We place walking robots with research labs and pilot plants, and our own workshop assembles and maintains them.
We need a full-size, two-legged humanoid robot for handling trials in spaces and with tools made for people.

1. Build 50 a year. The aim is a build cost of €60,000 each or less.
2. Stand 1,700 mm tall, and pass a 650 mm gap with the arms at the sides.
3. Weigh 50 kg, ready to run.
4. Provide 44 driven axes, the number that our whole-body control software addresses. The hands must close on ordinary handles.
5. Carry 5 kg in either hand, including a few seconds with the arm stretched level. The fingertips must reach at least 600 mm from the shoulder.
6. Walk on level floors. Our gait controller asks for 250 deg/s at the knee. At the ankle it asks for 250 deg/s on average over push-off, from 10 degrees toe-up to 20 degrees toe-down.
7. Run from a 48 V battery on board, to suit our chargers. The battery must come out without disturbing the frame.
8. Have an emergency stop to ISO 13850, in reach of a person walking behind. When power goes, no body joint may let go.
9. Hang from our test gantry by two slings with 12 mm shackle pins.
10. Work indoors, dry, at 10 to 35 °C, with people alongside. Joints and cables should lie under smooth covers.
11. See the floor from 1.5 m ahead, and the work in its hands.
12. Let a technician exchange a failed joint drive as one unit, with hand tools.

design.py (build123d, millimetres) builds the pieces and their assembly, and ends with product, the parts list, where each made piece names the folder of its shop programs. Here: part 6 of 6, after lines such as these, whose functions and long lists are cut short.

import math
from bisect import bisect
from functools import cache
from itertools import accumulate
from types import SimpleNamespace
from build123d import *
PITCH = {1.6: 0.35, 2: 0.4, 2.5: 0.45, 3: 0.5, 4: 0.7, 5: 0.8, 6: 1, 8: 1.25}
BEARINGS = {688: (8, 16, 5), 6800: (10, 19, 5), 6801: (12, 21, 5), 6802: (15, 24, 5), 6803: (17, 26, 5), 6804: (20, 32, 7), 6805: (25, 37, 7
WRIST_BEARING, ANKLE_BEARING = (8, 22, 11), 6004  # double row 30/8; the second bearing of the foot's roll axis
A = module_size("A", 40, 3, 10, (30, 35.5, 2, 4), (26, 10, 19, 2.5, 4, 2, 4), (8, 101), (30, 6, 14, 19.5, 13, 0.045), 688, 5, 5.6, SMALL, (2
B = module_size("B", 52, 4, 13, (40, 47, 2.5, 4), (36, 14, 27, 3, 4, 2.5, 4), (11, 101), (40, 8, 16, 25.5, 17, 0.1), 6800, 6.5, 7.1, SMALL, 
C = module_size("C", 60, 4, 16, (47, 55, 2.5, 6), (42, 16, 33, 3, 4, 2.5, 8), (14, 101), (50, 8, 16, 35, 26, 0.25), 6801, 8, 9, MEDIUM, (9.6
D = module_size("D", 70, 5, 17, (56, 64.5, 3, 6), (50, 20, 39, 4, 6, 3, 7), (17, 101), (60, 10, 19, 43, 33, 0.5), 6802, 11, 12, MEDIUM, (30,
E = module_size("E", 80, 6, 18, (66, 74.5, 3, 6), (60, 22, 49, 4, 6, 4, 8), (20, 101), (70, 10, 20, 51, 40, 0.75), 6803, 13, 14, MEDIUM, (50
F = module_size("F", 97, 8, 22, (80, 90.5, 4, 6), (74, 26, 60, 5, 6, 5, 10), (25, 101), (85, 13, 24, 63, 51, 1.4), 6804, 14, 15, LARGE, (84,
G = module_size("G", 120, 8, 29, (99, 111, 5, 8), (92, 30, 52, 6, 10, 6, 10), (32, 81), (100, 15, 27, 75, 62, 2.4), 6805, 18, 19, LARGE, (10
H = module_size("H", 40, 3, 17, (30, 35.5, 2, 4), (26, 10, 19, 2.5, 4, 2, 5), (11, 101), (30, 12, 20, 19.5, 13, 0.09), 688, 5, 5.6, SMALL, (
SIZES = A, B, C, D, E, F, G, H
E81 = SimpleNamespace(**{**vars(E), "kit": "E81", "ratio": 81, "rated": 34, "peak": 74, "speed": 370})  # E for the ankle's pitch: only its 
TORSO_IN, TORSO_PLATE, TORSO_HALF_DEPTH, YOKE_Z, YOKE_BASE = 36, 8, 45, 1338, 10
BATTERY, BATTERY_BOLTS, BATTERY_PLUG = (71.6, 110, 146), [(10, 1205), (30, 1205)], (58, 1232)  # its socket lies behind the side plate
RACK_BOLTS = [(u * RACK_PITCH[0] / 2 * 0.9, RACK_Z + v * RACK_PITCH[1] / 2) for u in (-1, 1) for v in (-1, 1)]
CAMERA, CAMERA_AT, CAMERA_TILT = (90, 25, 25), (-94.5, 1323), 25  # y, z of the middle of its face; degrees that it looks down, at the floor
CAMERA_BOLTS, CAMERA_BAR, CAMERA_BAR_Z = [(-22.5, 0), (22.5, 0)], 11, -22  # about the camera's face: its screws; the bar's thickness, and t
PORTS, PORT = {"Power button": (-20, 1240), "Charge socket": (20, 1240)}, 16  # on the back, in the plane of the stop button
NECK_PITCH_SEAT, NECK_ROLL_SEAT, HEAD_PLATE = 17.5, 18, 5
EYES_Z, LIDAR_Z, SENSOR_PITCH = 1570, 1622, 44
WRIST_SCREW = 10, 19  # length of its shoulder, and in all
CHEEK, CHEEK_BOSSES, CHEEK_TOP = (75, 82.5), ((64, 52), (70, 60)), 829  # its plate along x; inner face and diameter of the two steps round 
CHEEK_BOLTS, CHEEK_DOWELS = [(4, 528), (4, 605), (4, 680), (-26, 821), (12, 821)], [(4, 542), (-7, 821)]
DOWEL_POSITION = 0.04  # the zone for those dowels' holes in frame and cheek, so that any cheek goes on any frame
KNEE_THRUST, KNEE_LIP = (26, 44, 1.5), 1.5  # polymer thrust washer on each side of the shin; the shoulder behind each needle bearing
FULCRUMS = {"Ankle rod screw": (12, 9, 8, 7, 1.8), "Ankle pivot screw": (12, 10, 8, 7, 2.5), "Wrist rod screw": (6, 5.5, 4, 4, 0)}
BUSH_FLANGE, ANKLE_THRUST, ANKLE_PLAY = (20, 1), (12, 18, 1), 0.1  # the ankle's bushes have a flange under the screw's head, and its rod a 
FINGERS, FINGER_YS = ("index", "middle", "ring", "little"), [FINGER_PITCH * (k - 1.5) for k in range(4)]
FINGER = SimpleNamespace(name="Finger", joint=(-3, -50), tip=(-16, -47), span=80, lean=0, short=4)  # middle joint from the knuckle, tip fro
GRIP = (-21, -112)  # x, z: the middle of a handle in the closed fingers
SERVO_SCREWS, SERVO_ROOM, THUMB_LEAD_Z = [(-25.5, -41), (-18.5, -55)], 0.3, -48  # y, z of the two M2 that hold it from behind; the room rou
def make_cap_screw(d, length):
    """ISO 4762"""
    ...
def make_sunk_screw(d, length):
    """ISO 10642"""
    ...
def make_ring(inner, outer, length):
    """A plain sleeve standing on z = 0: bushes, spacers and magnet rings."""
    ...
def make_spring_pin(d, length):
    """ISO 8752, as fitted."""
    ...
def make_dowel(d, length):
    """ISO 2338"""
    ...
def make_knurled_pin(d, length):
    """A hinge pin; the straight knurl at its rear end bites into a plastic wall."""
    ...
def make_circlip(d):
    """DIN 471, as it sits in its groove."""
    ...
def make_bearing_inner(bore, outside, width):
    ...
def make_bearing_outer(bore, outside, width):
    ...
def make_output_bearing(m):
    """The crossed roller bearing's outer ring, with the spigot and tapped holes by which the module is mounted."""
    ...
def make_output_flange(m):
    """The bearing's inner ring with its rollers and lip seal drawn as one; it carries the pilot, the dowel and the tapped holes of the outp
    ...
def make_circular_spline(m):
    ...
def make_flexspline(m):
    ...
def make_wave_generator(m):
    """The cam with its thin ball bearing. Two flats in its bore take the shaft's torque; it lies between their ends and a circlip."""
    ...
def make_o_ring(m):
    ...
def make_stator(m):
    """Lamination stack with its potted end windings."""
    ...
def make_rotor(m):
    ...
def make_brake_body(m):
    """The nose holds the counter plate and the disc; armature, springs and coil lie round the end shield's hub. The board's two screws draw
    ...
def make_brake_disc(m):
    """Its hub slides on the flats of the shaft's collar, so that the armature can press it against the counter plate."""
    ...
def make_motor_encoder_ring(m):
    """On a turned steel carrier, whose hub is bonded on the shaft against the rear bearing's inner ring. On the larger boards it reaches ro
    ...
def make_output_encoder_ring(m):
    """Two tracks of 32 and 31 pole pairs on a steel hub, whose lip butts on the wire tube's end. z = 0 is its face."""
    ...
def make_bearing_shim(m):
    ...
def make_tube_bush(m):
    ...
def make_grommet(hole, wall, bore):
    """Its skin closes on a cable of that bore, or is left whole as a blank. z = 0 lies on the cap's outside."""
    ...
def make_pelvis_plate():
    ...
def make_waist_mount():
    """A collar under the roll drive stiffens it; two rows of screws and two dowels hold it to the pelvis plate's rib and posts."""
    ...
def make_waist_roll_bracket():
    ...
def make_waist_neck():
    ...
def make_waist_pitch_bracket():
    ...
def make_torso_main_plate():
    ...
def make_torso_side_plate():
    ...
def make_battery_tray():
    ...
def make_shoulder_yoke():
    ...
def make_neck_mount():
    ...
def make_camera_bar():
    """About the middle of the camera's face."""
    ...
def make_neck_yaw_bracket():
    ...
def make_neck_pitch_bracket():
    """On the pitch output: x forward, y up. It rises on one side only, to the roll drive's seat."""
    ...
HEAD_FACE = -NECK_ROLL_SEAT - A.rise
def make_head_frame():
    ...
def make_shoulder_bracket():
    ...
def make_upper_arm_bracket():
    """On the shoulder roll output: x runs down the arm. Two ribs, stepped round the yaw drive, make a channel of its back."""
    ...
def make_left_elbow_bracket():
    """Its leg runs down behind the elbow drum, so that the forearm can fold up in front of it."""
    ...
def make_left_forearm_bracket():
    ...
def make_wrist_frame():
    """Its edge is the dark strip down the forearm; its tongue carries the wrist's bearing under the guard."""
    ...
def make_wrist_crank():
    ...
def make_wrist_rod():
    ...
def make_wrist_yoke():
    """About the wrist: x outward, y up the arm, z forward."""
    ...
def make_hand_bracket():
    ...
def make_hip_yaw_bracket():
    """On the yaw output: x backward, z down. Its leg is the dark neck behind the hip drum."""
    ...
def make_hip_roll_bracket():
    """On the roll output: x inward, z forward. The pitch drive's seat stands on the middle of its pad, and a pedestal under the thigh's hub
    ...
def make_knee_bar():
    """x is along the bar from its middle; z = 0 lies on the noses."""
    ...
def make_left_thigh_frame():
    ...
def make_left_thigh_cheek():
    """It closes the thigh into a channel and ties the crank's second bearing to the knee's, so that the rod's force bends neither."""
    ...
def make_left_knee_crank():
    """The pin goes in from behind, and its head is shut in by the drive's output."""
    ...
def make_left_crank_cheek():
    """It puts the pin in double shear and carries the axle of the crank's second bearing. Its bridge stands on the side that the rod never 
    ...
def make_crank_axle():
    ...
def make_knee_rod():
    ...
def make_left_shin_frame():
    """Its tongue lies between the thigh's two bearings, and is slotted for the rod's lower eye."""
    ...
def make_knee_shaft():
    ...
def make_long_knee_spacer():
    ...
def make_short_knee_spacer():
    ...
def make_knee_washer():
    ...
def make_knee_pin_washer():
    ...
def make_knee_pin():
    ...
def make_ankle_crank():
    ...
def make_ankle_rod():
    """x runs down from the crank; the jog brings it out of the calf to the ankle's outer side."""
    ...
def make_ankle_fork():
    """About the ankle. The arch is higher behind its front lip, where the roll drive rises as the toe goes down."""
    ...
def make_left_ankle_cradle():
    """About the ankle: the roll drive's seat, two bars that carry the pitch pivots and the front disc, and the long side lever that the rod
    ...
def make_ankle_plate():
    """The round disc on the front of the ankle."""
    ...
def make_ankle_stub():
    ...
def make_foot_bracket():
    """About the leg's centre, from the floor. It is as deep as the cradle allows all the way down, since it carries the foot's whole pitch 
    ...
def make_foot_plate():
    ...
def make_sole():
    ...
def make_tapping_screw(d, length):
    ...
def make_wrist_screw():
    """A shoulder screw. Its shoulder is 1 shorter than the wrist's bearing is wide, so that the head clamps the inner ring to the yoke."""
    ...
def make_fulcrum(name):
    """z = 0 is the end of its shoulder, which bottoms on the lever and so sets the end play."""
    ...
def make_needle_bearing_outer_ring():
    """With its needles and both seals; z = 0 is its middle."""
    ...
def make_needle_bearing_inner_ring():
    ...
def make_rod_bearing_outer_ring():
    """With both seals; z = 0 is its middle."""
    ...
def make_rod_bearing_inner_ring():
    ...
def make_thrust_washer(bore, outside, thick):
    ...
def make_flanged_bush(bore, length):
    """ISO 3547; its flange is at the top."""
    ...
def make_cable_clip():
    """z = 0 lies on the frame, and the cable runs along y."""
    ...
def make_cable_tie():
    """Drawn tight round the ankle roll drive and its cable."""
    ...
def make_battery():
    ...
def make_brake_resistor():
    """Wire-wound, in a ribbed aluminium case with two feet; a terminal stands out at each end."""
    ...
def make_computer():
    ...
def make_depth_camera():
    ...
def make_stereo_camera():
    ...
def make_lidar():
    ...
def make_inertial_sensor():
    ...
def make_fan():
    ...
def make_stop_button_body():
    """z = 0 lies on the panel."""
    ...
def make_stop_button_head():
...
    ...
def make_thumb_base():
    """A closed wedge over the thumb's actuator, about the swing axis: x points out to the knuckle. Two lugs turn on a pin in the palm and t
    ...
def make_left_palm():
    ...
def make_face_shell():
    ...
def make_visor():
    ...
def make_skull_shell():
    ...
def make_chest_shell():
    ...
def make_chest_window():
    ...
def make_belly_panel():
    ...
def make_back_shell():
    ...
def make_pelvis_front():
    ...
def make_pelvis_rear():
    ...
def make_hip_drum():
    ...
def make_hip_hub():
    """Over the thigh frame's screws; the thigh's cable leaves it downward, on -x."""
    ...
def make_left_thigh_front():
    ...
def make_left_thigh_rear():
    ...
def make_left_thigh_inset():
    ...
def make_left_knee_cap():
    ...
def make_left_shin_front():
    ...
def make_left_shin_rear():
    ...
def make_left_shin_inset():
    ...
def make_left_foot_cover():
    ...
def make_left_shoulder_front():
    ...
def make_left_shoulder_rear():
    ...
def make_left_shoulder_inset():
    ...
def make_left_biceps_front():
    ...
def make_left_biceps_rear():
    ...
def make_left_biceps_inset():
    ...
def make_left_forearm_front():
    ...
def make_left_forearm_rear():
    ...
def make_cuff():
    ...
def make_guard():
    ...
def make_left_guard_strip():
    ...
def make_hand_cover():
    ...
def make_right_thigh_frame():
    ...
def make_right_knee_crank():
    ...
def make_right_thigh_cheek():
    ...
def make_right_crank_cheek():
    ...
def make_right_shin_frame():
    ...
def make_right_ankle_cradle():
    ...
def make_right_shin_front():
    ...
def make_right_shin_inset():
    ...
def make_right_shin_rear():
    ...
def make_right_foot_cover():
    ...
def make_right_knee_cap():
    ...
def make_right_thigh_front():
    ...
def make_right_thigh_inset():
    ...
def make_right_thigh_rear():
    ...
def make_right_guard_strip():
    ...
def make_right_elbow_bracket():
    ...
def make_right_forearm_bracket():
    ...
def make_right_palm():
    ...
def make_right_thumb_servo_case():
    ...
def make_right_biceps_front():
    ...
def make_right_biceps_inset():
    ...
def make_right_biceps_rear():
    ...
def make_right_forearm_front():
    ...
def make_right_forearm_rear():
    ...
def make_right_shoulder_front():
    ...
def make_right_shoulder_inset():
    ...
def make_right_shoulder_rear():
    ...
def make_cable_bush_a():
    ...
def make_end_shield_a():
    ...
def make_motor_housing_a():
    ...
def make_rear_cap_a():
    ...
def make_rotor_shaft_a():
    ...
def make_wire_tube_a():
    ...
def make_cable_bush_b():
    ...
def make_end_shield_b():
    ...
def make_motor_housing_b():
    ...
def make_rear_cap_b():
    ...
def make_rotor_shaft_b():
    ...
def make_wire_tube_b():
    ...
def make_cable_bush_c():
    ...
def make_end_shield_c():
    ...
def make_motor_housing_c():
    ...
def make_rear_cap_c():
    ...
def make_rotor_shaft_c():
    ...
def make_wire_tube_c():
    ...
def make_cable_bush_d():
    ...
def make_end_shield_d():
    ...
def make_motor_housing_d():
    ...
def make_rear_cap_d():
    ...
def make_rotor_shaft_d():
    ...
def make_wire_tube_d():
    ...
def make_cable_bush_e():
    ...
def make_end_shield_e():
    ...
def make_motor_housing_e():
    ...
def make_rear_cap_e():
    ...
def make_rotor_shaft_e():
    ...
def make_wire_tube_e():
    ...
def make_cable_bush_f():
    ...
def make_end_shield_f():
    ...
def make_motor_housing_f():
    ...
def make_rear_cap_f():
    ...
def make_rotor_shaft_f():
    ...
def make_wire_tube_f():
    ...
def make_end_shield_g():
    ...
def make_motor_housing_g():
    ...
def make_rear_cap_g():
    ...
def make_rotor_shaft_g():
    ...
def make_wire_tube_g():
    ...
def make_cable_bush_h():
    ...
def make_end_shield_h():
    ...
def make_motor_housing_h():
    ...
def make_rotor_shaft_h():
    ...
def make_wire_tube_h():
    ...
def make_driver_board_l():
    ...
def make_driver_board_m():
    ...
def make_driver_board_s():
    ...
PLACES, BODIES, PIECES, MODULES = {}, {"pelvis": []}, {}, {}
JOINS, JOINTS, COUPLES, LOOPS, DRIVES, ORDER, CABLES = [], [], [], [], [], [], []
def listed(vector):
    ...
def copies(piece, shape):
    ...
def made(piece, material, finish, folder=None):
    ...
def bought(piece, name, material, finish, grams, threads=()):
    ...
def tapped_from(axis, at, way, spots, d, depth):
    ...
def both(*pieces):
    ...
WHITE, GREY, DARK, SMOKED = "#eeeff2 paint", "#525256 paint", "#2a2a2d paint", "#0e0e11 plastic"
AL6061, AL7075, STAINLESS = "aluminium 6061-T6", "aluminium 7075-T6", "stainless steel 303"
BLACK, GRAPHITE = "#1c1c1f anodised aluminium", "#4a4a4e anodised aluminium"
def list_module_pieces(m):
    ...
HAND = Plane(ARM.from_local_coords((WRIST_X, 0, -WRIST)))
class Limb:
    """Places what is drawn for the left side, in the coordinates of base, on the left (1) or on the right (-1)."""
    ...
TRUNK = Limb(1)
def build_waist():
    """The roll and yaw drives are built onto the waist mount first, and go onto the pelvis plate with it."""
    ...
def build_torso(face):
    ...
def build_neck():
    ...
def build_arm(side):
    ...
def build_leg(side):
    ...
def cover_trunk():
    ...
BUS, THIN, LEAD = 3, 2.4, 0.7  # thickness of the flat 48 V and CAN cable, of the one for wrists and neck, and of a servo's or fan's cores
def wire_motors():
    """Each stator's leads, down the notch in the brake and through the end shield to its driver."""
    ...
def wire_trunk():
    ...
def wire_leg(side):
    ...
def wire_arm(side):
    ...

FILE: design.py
def list_pieces():
    for m in (*SIZES, E81):
        list_module_pieces(m)
    for piece in ("Pelvis plate", "Waist mount", "Shoulder bracket", "Upper arm bracket", "Wrist frame", "Wrist crank", "Wrist rod", "Wrist yoke", "Hand bracket", "Hip roll bracket",
                  "Ankle crank", "Ankle rod", "Ankle fork", "Ankle plate", "Foot bracket", "Foot plate", "Torso main plate", "Shoulder yoke", "Neck mount", "Neck yaw bracket", "Neck pitch bracket",
                  *both("thigh frame", "thigh cheek", "knee crank", "crank cheek", "shin frame", "ankle cradle", "forearm bracket")):
        made(piece, AL7075, GRAPHITE)
    for piece in ("Waist roll bracket", "Waist neck", "Waist pitch bracket", "Hip yaw bracket", "Knee bar", *both("elbow bracket")):
        made(piece, AL7075, BLACK)
    for piece in ("Torso side plate", "Battery tray", "Camera bar", "Head frame", "Hip drum"):
        made(piece, AL6061, GRAPHITE)
    for piece in ("Knee shaft", "Crank axle", "Knee rod"):
        made(piece, "alloy steel 42CrMo4", "blackened steel")
    for piece in ("Knee washer", "Knee pin washer", "Long knee spacer", "Short knee spacer", "Ankle stub"):
        made(piece, STAINLESS, "stainless steel")
    for ring, needle, ball in (("outer", 56, 13), ("inner", 24, 12)):
        bought(f"Needle bearing {ring} ring", "sealed needle roller bearing NA4904-2RS, 20 x 37 x 18, greased for life, static rating 22 kN", "bearing steel", "steel", needle)
        bought(f"Rod bearing {ring} ring", "sealed spherical plain bearing GE15ES-2RS, 15 x 26 x 12, greased, 17 kN dynamic and 85 kN static", "bearing steel", "blackened steel", ball)
    for ring, grams in (("outer", 13), ("inner", 7)):
        bought(f"Wrist bearing {ring} ring", "double row angular contact ball bearing 30/8-2RS, 8 x 22 x 11", "bearing steel", "steel", grams)
    made("Knee pin", "stainless steel 420", "stainless steel")
    bought("Cable clip", "nylon P-clip for a 3 mm cable, M3", "PA6", "black plastic", 0.3)
    bought("Cable tie", "cable tie 3.6 x 300, nylon, 180 N", "PA6", "black plastic", 1.2)
    PIECES["Cable tie"]["flexible"] = True
    for piece, (d, length, thread, threaded, _) in FULCRUMS.items():
        bought(piece, f"low-head shoulder screw {d} f7 x {length}, M{thread} x {threaded}, hardened and ground", "alloy steel", "blackened steel", 0.0095 * d * d * length + 0.3 * thread - 1,
               [{"male": True, "d": thread, "pitch": PITCH[thread], "from": [0, 0, 0], "to": [0, 0, -threaded]}])
    for piece in ("Finger root", "Thumb root"):
        made(piece, AL7075, WHITE)
    for piece in ("Finger link", "Thumb link"):
        made(piece, "stainless steel 304", "stainless steel")
    for piece in ("Face shell", "Skull shell", "Chest shell", "Back shell", "Pelvis front", "Pelvis rear", "Cuff", "Guard", "Hand cover",
                  *both("knee cap", "foot cover", *(f"{limb} {half}" for limb in ("shoulder", "biceps", "forearm", "thigh", "shin") for half in ("front", "rear")))):
        made(piece, "PA12", WHITE)
    for piece in both("shin rear"):
        PIECES[piece]["inside"] = DARK
    for piece in ("Belly panel", "Hip hub", *both("palm", "guard strip", *(f"{limb} inset" for limb in ("shoulder", "biceps", "thigh", "shin")))):
        made(piece, "PA12", GREY)
    for piece in ("Finger tip", "Thumb tip", "Thumb base"):
        made(piece, "PA12", DARK)
    for piece in ("Visor", "Chest window"):
        made(piece, "acrylic", SMOKED)
    bought("Fan", "axial fan 40 x 40 x 10, 12 V 1 W", "PBT", "black plastic", 15)
    stop = "emergency stop button 22 mm, 40 mm mushroom, twist release, 2 NC contacts"
    bought("Stop button body", stop, "PA6", "#e8c420 plastic", 32, [{"male": True, "d": 22, "pitch": 1, "from": [0, 0, 0], "to": [0, 0, -13]}])
    bought("Stop button head", stop, "PA6", "#c0281e plastic", 14)
    bought("Stop button nut", "panel nut M22 x 1", "PA6", "black plastic", 2, [{"male": False, "d": 22, "pitch": 1, "from": [0, 0, 0], "to": [0, 0, 6]}])
    for piece, name in zip(PORTS, ("latching push button switch 16 mm, 60 V 2 A", "GX16 panel socket, 2 poles, 60 V 7 A")):
        bought(piece, name, "nickel-plated brass", "nickel", 14, [{"male": True, "d": PORT, "pitch": 1, "from": [0, 0, 0], "to": [0, 0, -11]}])
    bought("Port nut", "panel nut M16 x 1", "nickel-plated brass", "nickel", 2.5, [{"male": False, "d": PORT, "pitch": 1, "from": [0, 0, 0], "to": [0, 0, 3]}])
    for piece in ("Power board", "Hand board"):
        made(piece, "FR4", "green")
    for piece in ("Sole", "Fingertip pad"):
        made(piece, "rubber NR", "black rubber")
    bought("Battery", "lithium battery pack 48 V 10 Ah, 13S2P of 21700 cells, with BMS protection, thermistor and XT60 socket, 60 A peak", "cells in an aluminium case", "#202226 plastic", 2300,
           [hole for side in (1, -1) for hole in tapped_from("x", side * BATTERY[0] / 2, side, BATTERY_BOLTS, 4, 8)])
    bought("Brake resistor", "aluminium-housed wire-wound resistor 4.7 ohm 50 W, 500 W for 1 s", "aluminium case", "#c9a227 anodised aluminium", 32)
    bought("Computer", "embedded computer, 64 GB, 19 V 60 W, with heat sink and CAN ports", "aluminium case", BLACK, 780, tapped_from("x", TORSO_IN + TORSO_PLATE, -1, RACK_BOLTS, 3, 6))
    bought("Depth camera", "USB depth camera 90 x 25 x 25, 5 V 3 W", "aluminium case", "aluminium", 72, tapped_from("y", CAMERA[1], 1, CAMERA_BOLTS, 3, 6))
    for piece, name, z, grams in (("Stereo camera", "USB stereo camera with microphones, 5 V 2 W", EYES_Z, 85), ("Lidar", "solid-state USB lidar, 5 V 6 W", LIDAR_Z, 190)):
        bought(piece, name, "aluminium case", BLACK, grams, tapped_from("y", HEAD_FACE - HEAD_PLATE, 1, [(side * SENSOR_PITCH / 2, z) for side in (1, -1)], 3, 6))
    bought("Inertial sensor", "inertial measurement unit, USB, 5 V 0.5 W", "aluminium case", "#c8641e anodised aluminium", 14)
    for piece, grams in (("Finger actuator case", 13), ("Finger actuator rod", 2)):
        bought(piece, "micro linear servo actuator 7.4 V, 14 mm stroke, 150 N peak, self-locking lead screw", "aluminium and steel", "blackened steel", grams)
    servo = "micro servo 23 x 12 x 22, 7.4 V, 0.6 N m stall, metal gears and horn, two M2 holes in the side"
    bought("Thumb servo output", servo, "aluminium and steel", "steel", 2)
    for piece, side in zip(both("thumb servo case"), (1, -1)):
        bought(piece, servo, "aluminium and steel", "black plastic", 18, tapped_from("x", side * SERVO_BACK, side, SERVO_SCREWS, 2, 4))
    bought("Wrist screw", "low-head shoulder screw 8 x 10, M6 x 9", "alloy steel", "blackened steel", 9, [{"male": True, "d": 6, "pitch": 1, "from": [0, 0, -WRIST_SCREW[0]], "to": [0, 0, -WRIST_SCREW[1]]}])
    bought("Board spacer", "aluminium spacer 3.2 x 6 x 6", "aluminium", "aluminium", 0.3)
    bought("Bore plug", "rubber blanking plug 10", "rubber EPDM", "black rubber", 0.8)
    PIECES["Insert M3"] = {"bought": "INSERT M3x6"}


list_pieces()
build_torso(build_waist())
build_neck()
for side in (1, -1):
    build_leg(side)
    wire_leg(side)
for side in (1, -1):
    build_arm(side)
    wire_arm(side)
cover_trunk()
for screw in ("Countersunk screw M2.5x12", "Countersunk screw M3x18"):  # their heads lie open on the dark knee bar and ankle disc
    PIECES[screw]["finish"] = "blackened steel"
wire_trunk()
wire_motors()


# ---------------------------------------------------------------- the show
def limb_pose(side, **angles):
    return {f"{side} {joint.replace('_', ' ')}": angle for joint, angle in angles.items()}


def grip(side, share):
    return {**{f"{side} {name} finger": FINGER.span * share for name in FINGERS}, f"{side} thumb": 12 * share, f"{side} thumb swing": 10 * share}


def stride(lifted, standing, turn):
    return {**limb_pose(lifted, hip_pitch=40, knee=60, ankle_pitch=-15, hip_roll=6, hip_yaw=10, ankle_roll=-8, shoulder_pitch=-25, shoulder_roll=10, elbow=20),
            **limb_pose(standing, hip_pitch=0, knee=0, ankle_pitch=0, hip_roll=0, hip_yaw=0, ankle_roll=0, shoulder_pitch=30, shoulder_roll=10, elbow=65), "waist yaw": turn, "waist roll": turn / 4}


def both_sides(pose):
    return {**pose("left"), **pose("right")}


SHOW = [{"move": both_sides(lambda side: limb_pose(side, shoulder_roll=10)), "seconds": 0.3},
        {"move": stride("left", "right", 12), "seconds": 0.9},
        {"move": stride("right", "left", -12), "seconds": 1.1},
        {"move": {**both_sides(lambda side: limb_pose(side, hip_pitch=0, knee=0, ankle_pitch=0, hip_roll=0, hip_yaw=0, ankle_roll=0, shoulder_pitch=45, shoulder_roll=2, elbow=50, wrist_pitch=-20)),
                  "waist yaw": 0, "waist roll": 0, "waist pitch": 18, "neck pitch": 22}, "seconds": 1},
        {"move": both_sides(lambda side: grip(side, 0.6)), "seconds": 0.9},
        {"move": {**both_sides(lambda side: limb_pose(side, shoulder_pitch=25, elbow=100, forearm_twist=-60, wrist_pitch=0)), "waist yaw": 40, "waist pitch": 0, "neck pitch": 0, "neck yaw": 30}, "seconds": 1},
        {"move": {**limb_pose("right", shoulder_pitch=0, shoulder_roll=75, upper_arm_yaw=85, elbow=95, forearm_twist=60), **grip("right", 0), "waist yaw": 0, "neck yaw": -25, "neck roll": 12}, "seconds": 1.1},
        {"move": limb_pose("right", elbow=60, wrist_pitch=-25, wrist_roll=-20), "seconds": 0.4},
        {"move": limb_pose("right", elbow=100, wrist_pitch=25, wrist_roll=0), "seconds": 0.4}]


if __name__ == "__main__":
    assembly = Compound(children=[
        *copies("Pelvis plate", make_pelvis_plate()),  # Pelvis plate
        *copies("Waist mount", make_waist_mount()),  # Waist mount
        *copies("Driver board M", make_driver_board_m()),  # Driver board M
        *copies("Waist roll bracket", make_waist_roll_bracket()),  # Waist roll bracket
        *copies("Waist neck", make_waist_neck()),  # Waist neck
        *copies("Waist pitch bracket", make_waist_pitch_bracket()),  # Waist pitch bracket
        *copies("Torso main plate", make_torso_main_plate()),  # Torso main plate
        *copies("Battery tray", make_battery_tray()),  # Battery tray
        *copies("Brake resistor", make_brake_resistor()),  # Brake resistor
        *copies("Computer", make_computer()),  # Computer
        *copies("Torso side plate", make_torso_side_plate()),  # Torso side plate
        *copies("Board spacer", make_board_spacer()),  # Board spacer
        *copies("Power board", make_power_board()),  # Power board
        *copies("Shoulder yoke", make_shoulder_yoke()),  # Shoulder yoke
        *copies("Neck mount", make_neck_mount()),  # Neck mount
        *copies("Inertial sensor", make_inertial_sensor()),  # Inertial sensor
        *copies("Camera bar", make_camera_bar()),  # Camera bar
        *copies("Depth camera", make_depth_camera()),  # Depth camera
        *copies("Battery", make_battery()),  # Battery
        *copies("Driver board S", make_driver_board_s()),  # Driver board S
        *copies("Neck yaw bracket", make_neck_yaw_bracket()),  # Neck yaw bracket
        *copies("Neck pitch bracket", make_neck_pitch_bracket()),  # Neck pitch bracket
        *copies("Head frame", make_head_frame()),  # Head frame
        *copies("Stereo camera", make_stereo_camera()),  # Stereo camera
        *copies("Lidar", make_lidar()),  # Lidar
        *copies("Hip yaw bracket", make_hip_yaw_bracket()),  # Hip yaw bracket
        *copies("Driver board L", make_driver_board_l()),  # Driver board L
        *copies("Hip roll bracket", make_hip_roll_bracket()),  # Hip roll bracket
        *copies("Hip drum", make_hip_drum()),  # Hip drum
        *copies("Left thigh frame", make_left_thigh_frame()),  # Left thigh frame
        *copies("Needle bearing outer ring", make_needle_bearing_outer_ring()),  # Needle bearing outer ring
        *copies("Needle bearing inner ring", make_needle_bearing_inner_ring()),  # Needle bearing inner ring
        *copies("Left knee crank", make_left_knee_crank()),  # Left knee crank
        *copies("Knee pin", make_knee_pin()),  # Knee pin
        *copies("Knee rod", make_knee_rod()),  # Knee rod
        *copies("Rod bearing outer ring", make_rod_bearing_outer_ring()),  # Rod bearing outer ring
        *copies("Rod bearing inner ring", make_rod_bearing_inner_ring()),  # Rod bearing inner ring
        *copies("Left shin frame", make_left_shin_frame()),  # Left shin frame
        *copies("Knee pin washer", make_knee_pin_washer()),  # Knee pin washer
        *copies("Long knee spacer", make_long_knee_spacer()),  # Long knee spacer
        *copies("Thrust washer 26x44x1.5", make_thrust_washer(*KNEE_THRUST)),  # Thrust washer 26x44x1.5
        *copies("Short knee spacer", make_short_knee_spacer()),  # Short knee spacer
        *copies("Left crank cheek", make_left_crank_cheek()),  # Left crank cheek
        *copies("Crank axle", make_crank_axle()),  # Crank axle
        *copies("Left thigh cheek", make_left_thigh_cheek()),  # Left thigh cheek
        *copies("Knee shaft", make_knee_shaft()),  # Knee shaft
        *copies("Knee washer", make_knee_washer()),  # Knee washer
        *copies("Knee bar", make_knee_bar()),  # Knee bar
        *copies("Ankle crank", make_ankle_crank()),  # Ankle crank
        *copies("Ankle fork", make_ankle_fork()),  # Ankle fork
        *copies("Left ankle cradle", make_left_ankle_cradle()),  # Left ankle cradle
        *copies("Ankle pivot screw", make_fulcrum("Ankle pivot screw")),  # Ankle pivot screw
        *copies("Ankle rod", make_ankle_rod()),  # Ankle rod
        *copies("Thrust washer 12x18x1", make_thrust_washer(*ANKLE_THRUST)),  # Thrust washer 12x18x1
        *copies("Ankle rod screw", make_fulcrum("Ankle rod screw")),  # Ankle rod screw
        *copies("Bore plug", make_bore_plug()),  # Bore plug
        *copies("Cable tie", make_cable_tie()),  # Cable tie
        *copies("Foot bracket", make_foot_bracket()),  # Foot bracket
        *copies("Ankle stub", make_ankle_stub()),  # Ankle stub
        *copies("Ankle plate", make_ankle_plate()),  # Ankle plate
        *copies("Cable clip", make_cable_clip()),  # Cable clip
        *copies("Foot plate", make_foot_plate()),  # Foot plate
        *copies("Sole", make_sole()),  # Sole
        *copies("Left foot cover", make_left_foot_cover()),  # Left foot cover
        *copies("Right foot cover", make_right_foot_cover()),  # Right foot cover
        *copies("Left shin front", make_left_shin_front()),  # Left shin front
        *copies("Left shin inset", make_left_shin_inset()),  # Left shin inset
        *copies("Left shin rear", make_left_shin_rear()),  # Left shin rear
        *copies("Left knee cap", make_left_knee_cap()),  # Left knee cap
        *copies("Hip hub", make_hip_hub()),  # Hip hub
        *copies("Left thigh front", make_left_thigh_front()),  # Left thigh front
        *copies("Left thigh inset", make_left_thigh_inset()),  # Left thigh inset
        *copies("Left thigh rear", make_left_thigh_rear()),  # Left thigh rear
        *copies("Right thigh frame", make_right_thigh_frame()),  # Right thigh frame
        *copies("Right knee crank", make_right_knee_crank()),  # Right knee crank
        *copies("Right shin frame", make_right_shin_frame()),  # Right shin frame
        *copies("Right crank cheek", make_right_crank_cheek()),  # Right crank cheek
        *copies("Right thigh cheek", make_right_thigh_cheek()),  # Right thigh cheek
        *copies("Right ankle cradle", make_right_ankle_cradle()),  # Right ankle cradle
        *copies("Right shin front", make_right_shin_front()),  # Right shin front
        *copies("Right shin inset", make_right_shin_inset()),  # Right shin inset
        *copies("Right shin rear", make_right_shin_rear()),  # Right shin rear

        *copies("Right knee cap", make_right_knee_cap()),  # Right knee cap
        *copies("Right thigh front", make_right_thigh_front()),  # Right thigh front
        *copies("Right thigh inset", make_right_thigh_inset()),  # Right thigh inset
        *copies("Right thigh rear", make_right_thigh_rear()),  # Right thigh rear
        *copies("Shoulder bracket", make_shoulder_bracket()),  # Shoulder bracket
        *copies("Upper arm bracket", make_upper_arm_bracket()),  # Upper arm bracket
        *copies("Left elbow bracket", make_left_elbow_bracket()),  # Left elbow bracket
        *copies("Left forearm bracket", make_left_forearm_bracket()),  # Left forearm bracket
        *copies("Wrist frame", make_wrist_frame()),  # Wrist frame
        *copies("Wrist crank", make_wrist_crank()),  # Wrist crank
        *copies("Wrist bearing outer ring", make_bearing_outer(*WRIST_BEARING)),  # Wrist bearing outer ring
        *copies("Wrist bearing inner ring", make_bearing_inner(*WRIST_BEARING)),  # Wrist bearing inner ring
        *copies("Wrist yoke", make_wrist_yoke()),  # Wrist yoke
        *copies("Wrist screw", make_wrist_screw()),  # Wrist screw
        *copies("Wrist rod", make_wrist_rod()),  # Wrist rod
        *copies("Wrist rod screw", make_fulcrum("Wrist rod screw")),  # Wrist rod screw
        *copies("Left palm", make_left_palm()),  # Left palm
        *copies("Finger root", make_finger_root()),  # Finger root
        *copies("Finger tip", make_finger_tip()),  # Finger tip
        *copies("Finger link", make_finger_link()),  # Finger link
        *copies("Finger actuator case", make_finger_actuator_case()),  # Finger actuator case
        *copies("Finger actuator rod", make_finger_actuator_rod()),  # Finger actuator rod
        *copies("Fingertip pad", make_fingertip_pad()),  # Fingertip pad
        *copies("Thumb base", make_thumb_base()),  # Thumb base
        *copies("Thumb servo output", make_thumb_servo_output()),  # Thumb servo output
        *copies("Left thumb servo case", make_left_thumb_servo_case()),  # Left thumb servo case
        *copies("Thumb root", make_thumb_root()),  # Thumb root
        *copies("Thumb tip", make_thumb_tip()),  # Thumb tip
        *copies("Thumb link", make_thumb_link()),  # Thumb link
        *copies("Insert M3", make_insert_m3()),  # Insert M3
        *copies("Hand board", make_hand_board()),  # Hand board
        *copies("Hand bracket", make_hand_bracket()),  # Hand bracket
        *copies("Hand cover", make_hand_cover()),  # Hand cover
        *copies("Left biceps front", make_left_biceps_front()),  # Left biceps front
        *copies("Left biceps inset", make_left_biceps_inset()),  # Left biceps inset
        *copies("Left biceps rear", make_left_biceps_rear()),  # Left biceps rear
        *copies("Left forearm front", make_left_forearm_front()),  # Left forearm front
        *copies("Left forearm rear", make_left_forearm_rear()),  # Left forearm rear
        *copies("Guard", make_guard()),  # Guard
        *copies("Left guard strip", make_left_guard_strip()),  # Left guard strip
        *copies("Right guard strip", make_right_guard_strip()),  # Right guard strip
        *copies("Cuff", make_cuff()),  # Cuff
        *copies("Left shoulder front", make_left_shoulder_front()),  # Left shoulder front
        *copies("Left shoulder inset", make_left_shoulder_inset()),  # Left shoulder inset
        *copies("Left shoulder rear", make_left_shoulder_rear()),  # Left shoulder rear
        *copies("Right elbow bracket", make_right_elbow_bracket()),  # Right elbow bracket
        *copies("Right forearm bracket", make_right_forearm_bracket()),  # Right forearm bracket
        *copies("Right palm", make_right_palm()),  # Right palm
        *copies("Right thumb servo case", make_right_thumb_servo_case()),  # Right thumb servo case
        *copies("Right biceps front", make_right_biceps_front()),  # Right biceps front
        *copies("Right biceps inset", make_right_biceps_inset()),  # Right biceps inset
        *copies("Right biceps rear", make_right_biceps_rear()),  # Right biceps rear
        *copies("Right forearm front", make_right_forearm_front()),  # Right forearm front
        *copies("Right forearm rear", make_right_forearm_rear()),  # Right forearm rear
        *copies("Right shoulder front", make_right_shoulder_front()),  # Right shoulder front
        *copies("Right shoulder inset", make_right_shoulder_inset()),  # Right shoulder inset
        *copies("Right shoulder rear", make_right_shoulder_rear()),  # Right shoulder rear
        *copies("Pelvis rear", make_pelvis_rear()),  # Pelvis rear
        *copies("Pelvis front", make_pelvis_front()),  # Pelvis front
        *copies("Back shell", make_back_shell()),  # Back shell
        *copies("Chest shell", make_chest_shell()),  # Chest shell
        *copies("Stop button body", make_stop_button_body()),  # Stop button body
        *copies("Stop button head", make_stop_button_head()),  # Stop button head
        *copies("Stop button nut", make_stop_button_nut()),  # Stop button nut
        *copies("Power button", make_power_button()),  # Power button
        *copies("Port nut", make_port_nut()),  # Port nut
        *copies("Charge socket", make_charge_socket()),  # Charge socket
        *copies("Fan", make_fan()),  # Fan
        *copies("Chest window", make_chest_window()),  # Chest window
        *copies("Belly panel", make_belly_panel()),  # Belly panel
        *copies("Face shell", make_face_shell()),  # Face shell
        *copies("Skull shell", make_skull_shell()),  # Skull shell
        *copies("Visor", make_visor()),  # Visor
        *copies("Bearing shim A", make_bearing_shim(A)),  # Bearing shim A
        *copies("Brake body A", make_brake_body(A)),  # Brake body A
        *copies("Brake disc A", make_brake_disc(A)),  # Brake disc A
        *copies("Cable bush A", make_cable_bush_a()),  # Cable bush A
        *copies("Circular spline A", make_circular_spline(A)),  # Circular spline A
        *copies("End shield A", make_end_shield_a()),  # End shield A
        *copies("Flexspline A", make_flexspline(A)),  # Flexspline A
        *copies("Motor encoder ring A", make_motor_encoder_ring(A)),  # Motor encoder ring A
        *copies("Motor housing A", make_motor_housing_a()),  # Motor housing A
        *copies("O-ring A", make_o_ring(A)),  # O-ring A
        *copies("Output bearing A", make_output_bearing(A)),  # Output bearing A
        *copies("Output flange A", make_output_flange(A)),  # Output flange A
        *copies("Rear cap A", make_rear_cap_a()),  # Rear cap A
        *copies("Rotor A", make_rotor(A)),  # Rotor A
        *copies("Rotor shaft A", make_rotor_shaft_a()),  # Rotor shaft A
        *copies("Stator A", make_stator(A)),  # Stator A
        *copies("Tube bush A", make_tube_bush(A)),  # Tube bush A
        *copies("Wave generator A", make_wave_generator(A)),  # Wave generator A
        *copies("Wire tube A", make_wire_tube_a()),  # Wire tube A
        *copies("Bearing shim B", make_bearing_shim(B)),  # Bearing shim B
        *copies("Brake body B", make_brake_body(B)),  # Brake body B
        *copies("Brake disc B", make_brake_disc(B)),  # Brake disc B
        *copies("Cable bush B", make_cable_bush_b()),  # Cable bush B
        *copies("Circular spline B", make_circular_spline(B)),  # Circular spline B
        *copies("End shield B", make_end_shield_b()),  # End shield B
        *copies("Flexspline B", make_flexspline(B)),  # Flexspline B
        *copies("Motor encoder ring B", make_motor_encoder_ring(B)),  # Motor encoder ring B
        *copies("Motor housing B", make_motor_housing_b()),  # Motor housing B
        *copies("O-ring B", make_o_ring(B)),  # O-ring B
        *copies("Output bearing B", make_output_bearing(B)),  # Output bearing B
        *copies("Output flange B", make_output_flange(B)),  # Output flange B
        *copies("Rear cap B", make_rear_cap_b()),  # Rear cap B
        *copies("Rotor B", make_rotor(B)),  # Rotor B
        *copies("Rotor shaft B", make_rotor_shaft_b()),  # Rotor shaft B
        *copies("Stator B", make_stator(B)),  # Stator B
        *copies("Tube bush B", make_tube_bush(B)),  # Tube bush B
        *copies("Wave generator B", make_wave_generator(B)),  # Wave generator B
        *copies("Wire tube B", make_wire_tube_b()),  # Wire tube B
        *copies("Bearing shim C", make_bearing_shim(C)),  # Bearing shim C
        *copies("Brake body C", make_brake_body(C)),  # Brake body C
        *copies("Brake disc C", make_brake_disc(C)),  # Brake disc C
        *copies("Cable bush C", make_cable_bush_c()),  # Cable bush C
        *copies("Circular spline C", make_circular_spline(C)),  # Circular spline C
        *copies("End shield C", make_end_shield_c()),  # End shield C
        *copies("Flexspline C", make_flexspline(C)),  # Flexspline C
        *copies("Motor encoder ring C", make_motor_encoder_ring(C)),  # Motor encoder ring C
        *copies("Motor housing C", make_motor_housing_c()),  # Motor housing C
        *copies("O-ring C", make_o_ring(C)),  # O-ring C
        *copies("Output bearing C", make_output_bearing(C)),  # Output bearing C
        *copies("Output encoder ring C", make_output_encoder_ring(C)),  # Output encoder ring C
        *copies("Output flange C", make_output_flange(C)),  # Output flange C
        *copies("Rear cap C", make_rear_cap_c()),  # Rear cap C
        *copies("Rotor C", make_rotor(C)),  # Rotor C
        *copies("Rotor shaft C", make_rotor_shaft_c()),  # Rotor shaft C
        *copies("Stator C", make_stator(C)),  # Stator C
        *copies("Tube bush C", make_tube_bush(C)),  # Tube bush C
        *copies("Wave generator C", make_wave_generator(C)),  # Wave generator C
        *copies("Wire tube C", make_wire_tube_c()),  # Wire tube C
        *copies("Bearing shim D", make_bearing_shim(D)),  # Bearing shim D
        *copies("Brake body D", make_brake_body(D)),  # Brake body D
        *copies("Brake disc D", make_brake_disc(D)),  # Brake disc D
        *copies("Cable bush D", make_cable_bush_d()),  # Cable bush D
        *copies("Circular spline D", make_circular_spline(D)),  # Circular spline D
        *copies("End shield D", make_end_shield_d()),  # End shield D
        *copies("Flexspline D", make_flexspline(D)),  # Flexspline D
        *copies("Motor encoder ring D", make_motor_encoder_ring(D)),  # Motor encoder ring D
        *copies("Motor housing D", make_motor_housing_d()),  # Motor housing D
        *copies("O-ring D", make_o_ring(D)),  # O-ring D
        *copies("Output bearing D", make_output_bearing(D)),  # Output bearing D
        *copies("Output encoder ring D", make_output_encoder_ring(D)),  # Output encoder ring D
        *copies("Output flange D", make_output_flange(D)),  # Output flange D
        *copies("Rear cap D", make_rear_cap_d()),  # Rear cap D
        *copies("Rotor D", make_rotor(D)),  # Rotor D
        *copies("Rotor shaft D", make_rotor_shaft_d()),  # Rotor shaft D
        *copies("Stator D", make_stator(D)),  # Stator D
        *copies("Tube bush D", make_tube_bush(D)),  # Tube bush D
        *copies("Wave generator D", make_wave_generator(D)),  # Wave generator D
        *copies("Wire tube D", make_wire_tube_d()),  # Wire tube D
        *copies("Bearing shim E", make_bearing_shim(E)),  # Bearing shim E
        *copies("Brake body E", make_brake_body(E)),  # Brake body E
        *copies("Brake disc E", make_brake_disc(E)),  # Brake disc E
        *copies("Cable bush E", make_cable_bush_e()),  # Cable bush E
        *copies("Circular spline E", make_circular_spline(E)),  # Circular spline E
        *copies("End shield E", make_end_shield_e()),  # End shield E
        *copies("Flexspline E", make_flexspline(E)),  # Flexspline E
        *copies("Motor encoder ring E", make_motor_encoder_ring(E)),  # Motor encoder ring E
        *copies("Motor housing E", make_motor_housing_e()),  # Motor housing E
        *copies("O-ring E", make_o_ring(E)),  # O-ring E
        *copies("Output bearing E", make_output_bearing(E)),  # Output bearing E
        *copies("Output encoder ring E", make_output_encoder_ring(E)),  # Output encoder ring E
        *copies("Output flange E", make_output_flange(E)),  # Output flange E
        *copies("Rear cap E", make_rear_cap_e()),  # Rear cap E
        *copies("Rotor E", make_rotor(E)),  # Rotor E
        *copies("Rotor shaft E", make_rotor_shaft_e()),  # Rotor shaft E
        *copies("Stator E", make_stator(E)),  # Stator E
        *copies("Tube bush E", make_tube_bush(E)),  # Tube bush E
        *copies("Wave generator E", make_wave_generator(E)),  # Wave generator E
        *copies("Wire tube E", make_wire_tube_e()),  # Wire tube E
        *copies("Circular spline E81", make_circular_spline(E81)),  # Circular spline E81
        *copies("Flexspline E81", make_flexspline(E81)),  # Flexspline E81
        *copies("Output bearing E81", make_output_bearing(E81)),  # Output bearing E81
        *copies("Output flange E81", make_output_flange(E81)),  # Output flange E81
        *copies("Rotor E81", make_rotor(E81)),  # Rotor E81
        *copies("Stator E81", make_stator(E81)),  # Stator E81
        *copies("Wave generator E81", make_wave_generator(E81)),  # Wave generator E81
        *copies("Bearing shim F", make_bearing_shim(F)),  # Bearing shim F
        *copies("Brake body F", make_brake_body(F)),  # Brake body F
        *copies("Brake disc F", make_brake_disc(F)),  # Brake disc F
        *copies("Cable bush F", make_cable_bush_f()),  # Cable bush F
        *copies("Circular spline F", make_circular_spline(F)),  # Circular spline F
        *copies("End shield F", make_end_shield_f()),  # End shield F
        *copies("Flexspline F", make_flexspline(F)),  # Flexspline F
        *copies("Motor encoder ring F", make_motor_encoder_ring(F)),  # Motor encoder ring F
        *copies("Motor housing F", make_motor_housing_f()),  # Motor housing F
        *copies("O-ring F", make_o_ring(F)),  # O-ring F
        *copies("Output bearing F", make_output_bearing(F)),  # Output bearing F
        *copies("Output encoder ring F", make_output_encoder_ring(F)),  # Output encoder ring F
        *copies("Output flange F", make_output_flange(F)),  # Output flange F
        *copies("Rear cap F", make_rear_cap_f()),  # Rear cap F
        *copies("Rotor F", make_rotor(F)),  # Rotor F
        *copies("Rotor shaft F", make_rotor_shaft_f()),  # Rotor shaft F
        *copies("Stator F", make_stator(F)),  # Stator F
        *copies("Tube bush F", make_tube_bush(F)),  # Tube bush F
        *copies("Wave generator F", make_wave_generator(F)),  # Wave generator F
        *copies("Wire tube F", make_wire_tube_f()),  # Wire tube F
        *copies("Bearing shim G", make_bearing_shim(G)),  # Bearing shim G
        *copies("Brake body G", make_brake_body(G)),  # Brake body G
        *copies("Brake disc G", make_brake_disc(G)),  # Brake disc G
        *copies("Circular spline G", make_circular_spline(G)),  # Circular spline G
        *copies("End shield G", make_end_shield_g()),  # End shield G
        *copies("Flexspline G", make_flexspline(G)),  # Flexspline G
        *copies("Motor encoder ring G", make_motor_encoder_ring(G)),  # Motor encoder ring G
        *copies("Motor housing G", make_motor_housing_g()),  # Motor housing G
        *copies("O-ring G", make_o_ring(G)),  # O-ring G
        *copies("Output bearing G", make_output_bearing(G)),  # Output bearing G
        *copies("Output encoder ring G", make_output_encoder_ring(G)),  # Output encoder ring G
        *copies("Output flange G", make_output_flange(G)),  # Output flange G
        *copies("Rear cap G", make_rear_cap_g()),  # Rear cap G
        *copies("Rotor G", make_rotor(G)),  # Rotor G
        *copies("Rotor shaft G", make_rotor_shaft_g()),  # Rotor shaft G
        *copies("Stator G", make_stator(G)),  # Stator G
        *copies("Tube bush G", make_tube_bush(G)),  # Tube bush G
        *copies("Wave generator G", make_wave_generator(G)),  # Wave generator G
        *copies("Wire tube G", make_wire_tube_g()),  # Wire tube G
        *copies("Cable bush H", make_cable_bush_h()),  # Cable bush H
        *copies("Circular spline H", make_circular_spline(H)),  # Circular spline H
        *copies("End shield H", make_end_shield_h()),  # End shield H
        *copies("Flexspline H", make_flexspline(H)),  # Flexspline H
        *copies("Motor housing H", make_motor_housing_h()),  # Motor housing H
        *copies("Output bearing H", make_output_bearing(H)),  # Output bearing H
        *copies("Output flange H", make_output_flange(H)),  # Output flange H
        *copies("Rotor H", make_rotor(H)),  # Rotor H
        *copies("Rotor shaft H", make_rotor_shaft_h()),  # Rotor shaft H
        *copies("Stator H", make_stator(H)),  # Stator H
        *copies("Wave generator H", make_wave_generator(H)),  # Wave generator H
        *copies("Wire tube H", make_wire_tube_h()),  # Wire tube H
        *copies("Bearing 688 inner ring", make_bearing_inner(*BEARINGS[688])),  # Bearing 688 inner ring
        *copies("Bearing 688 outer ring", make_bearing_outer(*BEARINGS[688])),  # Bearing 688 outer ring
        *copies("Bearing 6004 inner ring", make_bearing_inner(*BEARINGS[6004])),  # Bearing 6004 inner ring
        *copies("Bearing 6004 outer ring", make_bearing_outer(*BEARINGS[6004])),  # Bearing 6004 outer ring
        *copies("Bearing 6800 inner ring", make_bearing_inner(*BEARINGS[6800])),  # Bearing 6800 inner ring
        *copies("Bearing 6800 outer ring", make_bearing_outer(*BEARINGS[6800])),  # Bearing 6800 outer ring
        *copies("Bearing 6801 inner ring", make_bearing_inner(*BEARINGS[6801])),  # Bearing 6801 inner ring
        *copies("Bearing 6801 outer ring", make_bearing_outer(*BEARINGS[6801])),  # Bearing 6801 outer ring
        *copies("Bearing 6802 inner ring", make_bearing_inner(*BEARINGS[6802])),  # Bearing 6802 inner ring
        *copies("Bearing 6802 outer ring", make_bearing_outer(*BEARINGS[6802])),  # Bearing 6802 outer ring
        *copies("Bearing 6803 inner ring", make_bearing_inner(*BEARINGS[6803])),  # Bearing 6803 inner ring
        *copies("Bearing 6803 outer ring", make_bearing_outer(*BEARINGS[6803])),  # Bearing 6803 outer ring
        *copies("Bearing 6804 inner ring", make_bearing_inner(*BEARINGS[6804])),  # Bearing 6804 inner ring
        *copies("Bearing 6804 outer ring", make_bearing_outer(*BEARINGS[6804])),  # Bearing 6804 outer ring
        *copies("Bearing 6805 inner ring", make_bearing_inner(*BEARINGS[6805])),  # Bearing 6805 inner ring
        *copies("Bearing 6805 outer ring", make_bearing_outer(*BEARINGS[6805])),  # Bearing 6805 outer ring
        *copies("Blanking grommet 12x1.2", make_grommet(12, 1.2, 0)),  # Blanking grommet 12x1.2
        *copies("Blanking grommet 14x1.2", make_grommet(14, 1.2, 0)),  # Blanking grommet 14x1.2
        *copies("Bush 6x8x5", make_ring(6 + 0.02, 8, 5)),  # Bush 6x8x5
        *copies("Cable grommet 12x1.2", make_grommet(12, 1.2, BUS)),  # Cable grommet 12x1.2
        *copies("Cable grommet 14x1.4", make_grommet(14, 1.4, BUS)),  # Cable grommet 14x1.4
        *copies("Cable grommet 20x1.4", make_grommet(20, 1.4, BUS)),  # Cable grommet 20x1.4
        *copies("Cap screw M1.6x10", make_cap_screw(1.6, 10)),  # Cap screw M1.6x10
        *copies("Cap screw M2x6", make_cap_screw(2, 6)),  # Cap screw M2x6
        *copies("Cap screw M2x12", make_cap_screw(2, 12)),  # Cap screw M2x12
        *copies("Cap screw M2x30", make_cap_screw(2, 30)),  # Cap screw M2x30
        *copies("Cap screw M2x40", make_cap_screw(2, 40)),  # Cap screw M2x40
        *copies("Cap screw M2.5x10", make_cap_screw(2.5, 10)),  # Cap screw M2.5x10
        *copies("Cap screw M2.5x12", make_cap_screw(2.5, 12)),  # Cap screw M2.5x12
        *copies("Cap screw M2.5x35", make_cap_screw(2.5, 35)),  # Cap screw M2.5x35
        *copies("Cap screw M3x6", make_cap_screw(3, 6)),  # Cap screw M3x6
        *copies("Cap screw M3x8", make_cap_screw(3, 8)),  # Cap screw M3x8
        *copies("Cap screw M3x10", make_cap_screw(3, 10)),  # Cap screw M3x10
        *copies("Cap screw M3x12", make_cap_screw(3, 12)),  # Cap screw M3x12
        *copies("Cap screw M3x14", make_cap_screw(3, 14)),  # Cap screw M3x14
        *copies("Cap screw M3x40", make_cap_screw(3, 40)),  # Cap screw M3x40
        *copies("Cap screw M4x18", make_cap_screw(4, 18)),  # Cap screw M4x18
        *copies("Cap screw M4x50", make_cap_screw(4, 50)),  # Cap screw M4x50
        *copies("Cap screw M5x60", make_cap_screw(5, 60)),  # Cap screw M5x60
        *copies("Cap screw M8x25", make_cap_screw(8, 25)),  # Cap screw M8x25
        *copies("Circlip 8", make_circlip(8)),  # Circlip 8
        *copies("Circlip 10", make_circlip(10)),  # Circlip 10
        *copies("Circlip 12", make_circlip(12)),  # Circlip 12
        *copies("Circlip 15", make_circlip(15)),  # Circlip 15
        *copies("Circlip 17", make_circlip(17)),  # Circlip 17
        *copies("Circlip 20", make_circlip(20)),  # Circlip 20
        *copies("Circlip 25", make_circlip(25)),  # Circlip 25
        *copies("Countersunk screw M2x8", make_sunk_screw(2, 8)),  # Countersunk screw M2x8
        *copies("Countersunk screw M2.5x8", make_sunk_screw(2.5, 8)),  # Countersunk screw M2.5x8
        *copies("Countersunk screw M2.5x12", make_sunk_screw(2.5, 12)),  # Countersunk screw M2.5x12
        *copies("Countersunk screw M2.5x14", make_sunk_screw(2.5, 14)),  # Countersunk screw M2.5x14
        *copies("Countersunk screw M3x10", make_sunk_screw(3, 10)),  # Countersunk screw M3x10
        *copies("Countersunk screw M3x12", make_sunk_screw(3, 12)),  # Countersunk screw M3x12
        *copies("Countersunk screw M3x14", make_sunk_screw(3, 14)),  # Countersunk screw M3x14
        *copies("Countersunk screw M3x16", make_sunk_screw(3, 16)),  # Countersunk screw M3x16
        *copies("Countersunk screw M3x18", make_sunk_screw(3, 18)),  # Countersunk screw M3x18
        *copies("Countersunk screw M4x14", make_sunk_screw(4, 14)),  # Countersunk screw M4x14
        *copies("Countersunk screw M4x16", make_sunk_screw(4, 16)),  # Countersunk screw M4x16
        *copies("Countersunk screw M4x18", make_sunk_screw(4, 18)),  # Countersunk screw M4x18
        *copies("Countersunk screw M4x22", make_sunk_screw(4, 22)),  # Countersunk screw M4x22
        *copies("Countersunk screw M4x35", make_sunk_screw(4, 35)),  # Countersunk screw M4x35
        *copies("Countersunk screw M5x12", make_sunk_screw(5, 12)),  # Countersunk screw M5x12
        *copies("Countersunk screw M5x18", make_sunk_screw(5, 18)),  # Countersunk screw M5x18
        *copies("Countersunk screw M5x20", make_sunk_screw(5, 20)),  # Countersunk screw M5x20
        *copies("Countersunk screw M5x22", make_sunk_screw(5, 22)),  # Countersunk screw M5x22
        *copies("Countersunk screw M5x25", make_sunk_screw(5, 25)),  # Countersunk screw M5x25
        *copies("Countersunk screw M5x30", make_sunk_screw(5, 30)),  # Countersunk screw M5x30
        *copies("Countersunk screw M6x16", make_sunk_screw(6, 16)),  # Countersunk screw M6x16
        *copies("Countersunk screw M6x20", make_sunk_screw(6, 20)),  # Countersunk screw M6x20
        *copies("Countersunk screw M6x30", make_sunk_screw(6, 30)),  # Countersunk screw M6x30
        *copies("Countersunk screw M8x28", make_sunk_screw(8, 28)),  # Countersunk screw M8x28
        *copies("Dowel 2x14", make_dowel(2, 14)),  # Dowel 2x14
        *copies("Dowel 3x12", make_dowel(3, 12)),  # Dowel 3x12
        *copies("Dowel 4x10", make_dowel(4, 10)),  # Dowel 4x10
        *copies("Dowel 5x12", make_dowel(5, 12)),  # Dowel 5x12
        *copies("Dowel 8x16", make_dowel(8, 16)),  # Dowel 8x16
        *copies("Flanged bush 12x14x6", make_flanged_bush(12, 6)),  # Flanged bush 12x14x6
        *copies("Knurled pin 2x80", make_knurled_pin(2, 80)),  # Knurled pin 2x80
        *copies("Knurled pin 3x80", make_knurled_pin(3, 80)),  # Knurled pin 3x80
        *copies("Spring pin 2x8", make_spring_pin(2, 8)),  # Spring pin 2x8
        *copies("Spring pin 2x16", make_spring_pin(2, 16)),  # Spring pin 2x16
        *copies("Spring pin 2x20", make_spring_pin(2, 20)),  # Spring pin 2x20
        *copies("Spring pin 2.5x16", make_spring_pin(2.5, 16)),  # Spring pin 2.5x16
        *copies("Spring pin 3x20", make_spring_pin(3, 20)),  # Spring pin 3x20
        *copies("Spring pin 4x28", make_spring_pin(4, 28)),  # Spring pin 4x28
        *copies("Tapping screw 2.2x6.5", make_tapping_screw(2.2, 6.5)),  # Tapping screw 2.2x6.5
        *copies("Tapping screw 2.9x9.5", make_tapping_screw(2.9, 9.5)),  # Tapping screw 2.9x9.5
        *copies("Tapping screw 2.9x16", make_tapping_screw(2.9, 16)),  # Tapping screw 2.9x16
    ])
    product = {
        "name": "Ti5 T1 humanoid robot",
        "yearly": 50,
        "balances": True,
        # Each axis of waist and hip runs its whole range from the upright pose, with the arms lifted clear of the thighs. When several are far out at once, links may meet sooner,
        # and the controller must stop them there
        "pieces": PIECES, "bodies": BODIES, "joins": JOINS, "joints": JOINTS, "loops": LOOPS, "couples": COUPLES, "drives": DRIVES, "order": ORDER,
        "tolerances": {f"{side} thigh {piece}": {"features": [{"at": [way * x, y, z], "position": DOWEL_POSITION} for y, z in CHEEK_DOWELS]}
                       for side, way in (("Left", 1), ("Right", -1)) for piece, x in (("frame", CHEEK[1] + 3), ("cheek", CHEEK[1] - 3))},
        # Rails. The power button wakes the battery's protection board, and the charge socket feeds it.
        #   48 V: battery, 60 A peak, through the 40 A main fuse on the power board.
        #   48 V drives: after two MOSFET switches in series, 20 A working; the first trips at 100 A, the second charges the rail on a ramp. Six fused branches: waist and each leg 15 A, each arm 8 A, neck 2 A.
        #   Braking current goes back into the battery. If that refuses it, a chopper on the power board holds the rail at 57 V with the brake resistor: 12 A.
        #   19 V 3.5 A for the computer and 12 V 0.6 A for both fans: converters on the power board, ahead of the switches.
        #   5 V 3 A: the computer's USB ports. 7.4 V 3.5 A: a converter on each hand board. 12 V or 6 V for the gates, 3.3 V, and 5 V for the nonius reader: on each driver board.
        # Motors, brakes and encoders. Each module's own driver board feeds its stator through three leads, switches its brake at 48 V and reads the motor's encoder ring.
        #   Boards M and L also read the output's nonius ring. Board S counts the motor's turns and stores the count as the brake closes.
        #   Board S, 1.7 A peak: neck, forearm twist, wrist pitch and roll. Board M, 17 A peak: waist, shoulders, upper arms, elbows, hip yaw, ankles. Board L, 30 A peak: hip roll and pitch, knees.
        #   Boards M and L have two soldered tails of 1.3 mm2, which are threaded bare and end in XT30 (2+2) line plugs outside the joint: 15 A, 30 A for a minute. The blade fuses pass 30 A for the length of a step.
        #   Board S has one soldered tail, which is threaded with its crimped contacts bare, and a socket of 3 A for the tail before it; a 3 A fuse sits in the tail from the elbow, and one of 1 A on the hand board.
        #   One cable a branch carries 48 V and CAN from the power board, from board to board, through the modules' bores; an arm's ends at its hand board.
        #   Each bus has 120 ohms on the power board and at its far end: on the hand board, or behind the solder jumper of the board in the ankle's, waist's or neck's roll drive.
        #   Each hand's five actuators and its thumb servo have a lead of their own to the hand board: 7.4 V and a signal.
        # Sensors. Stereo camera, lidar, depth camera and inertial sensor each have a USB cable to the computer, whose own cable to the power board has 19 V and the six CAN buses.
        # Stop button. Its cable goes to the power board, where each of its two contacts enables one of the two switches. The board's controller reads both contacts and both switches' outputs, and tries
        # each switch alone before it arms. On a stop it empties the rail into the brake resistor, so the brakes close, and tells the computer, which stays on. Only a reset arms it again.
        "cables": CABLES,
        "show": SHOW,
        "tools": [{"on": f"{side} palm-1", "at": listed(Limb(way, HAND).point(GRIP[0], 0, GRIP[1])), "payload_kg": 5} for side, way in (("Left", 1), ("Right", -1))],
        "spec": {"size": [575, None, 1700], "grams": 50000, "volts": 48}}
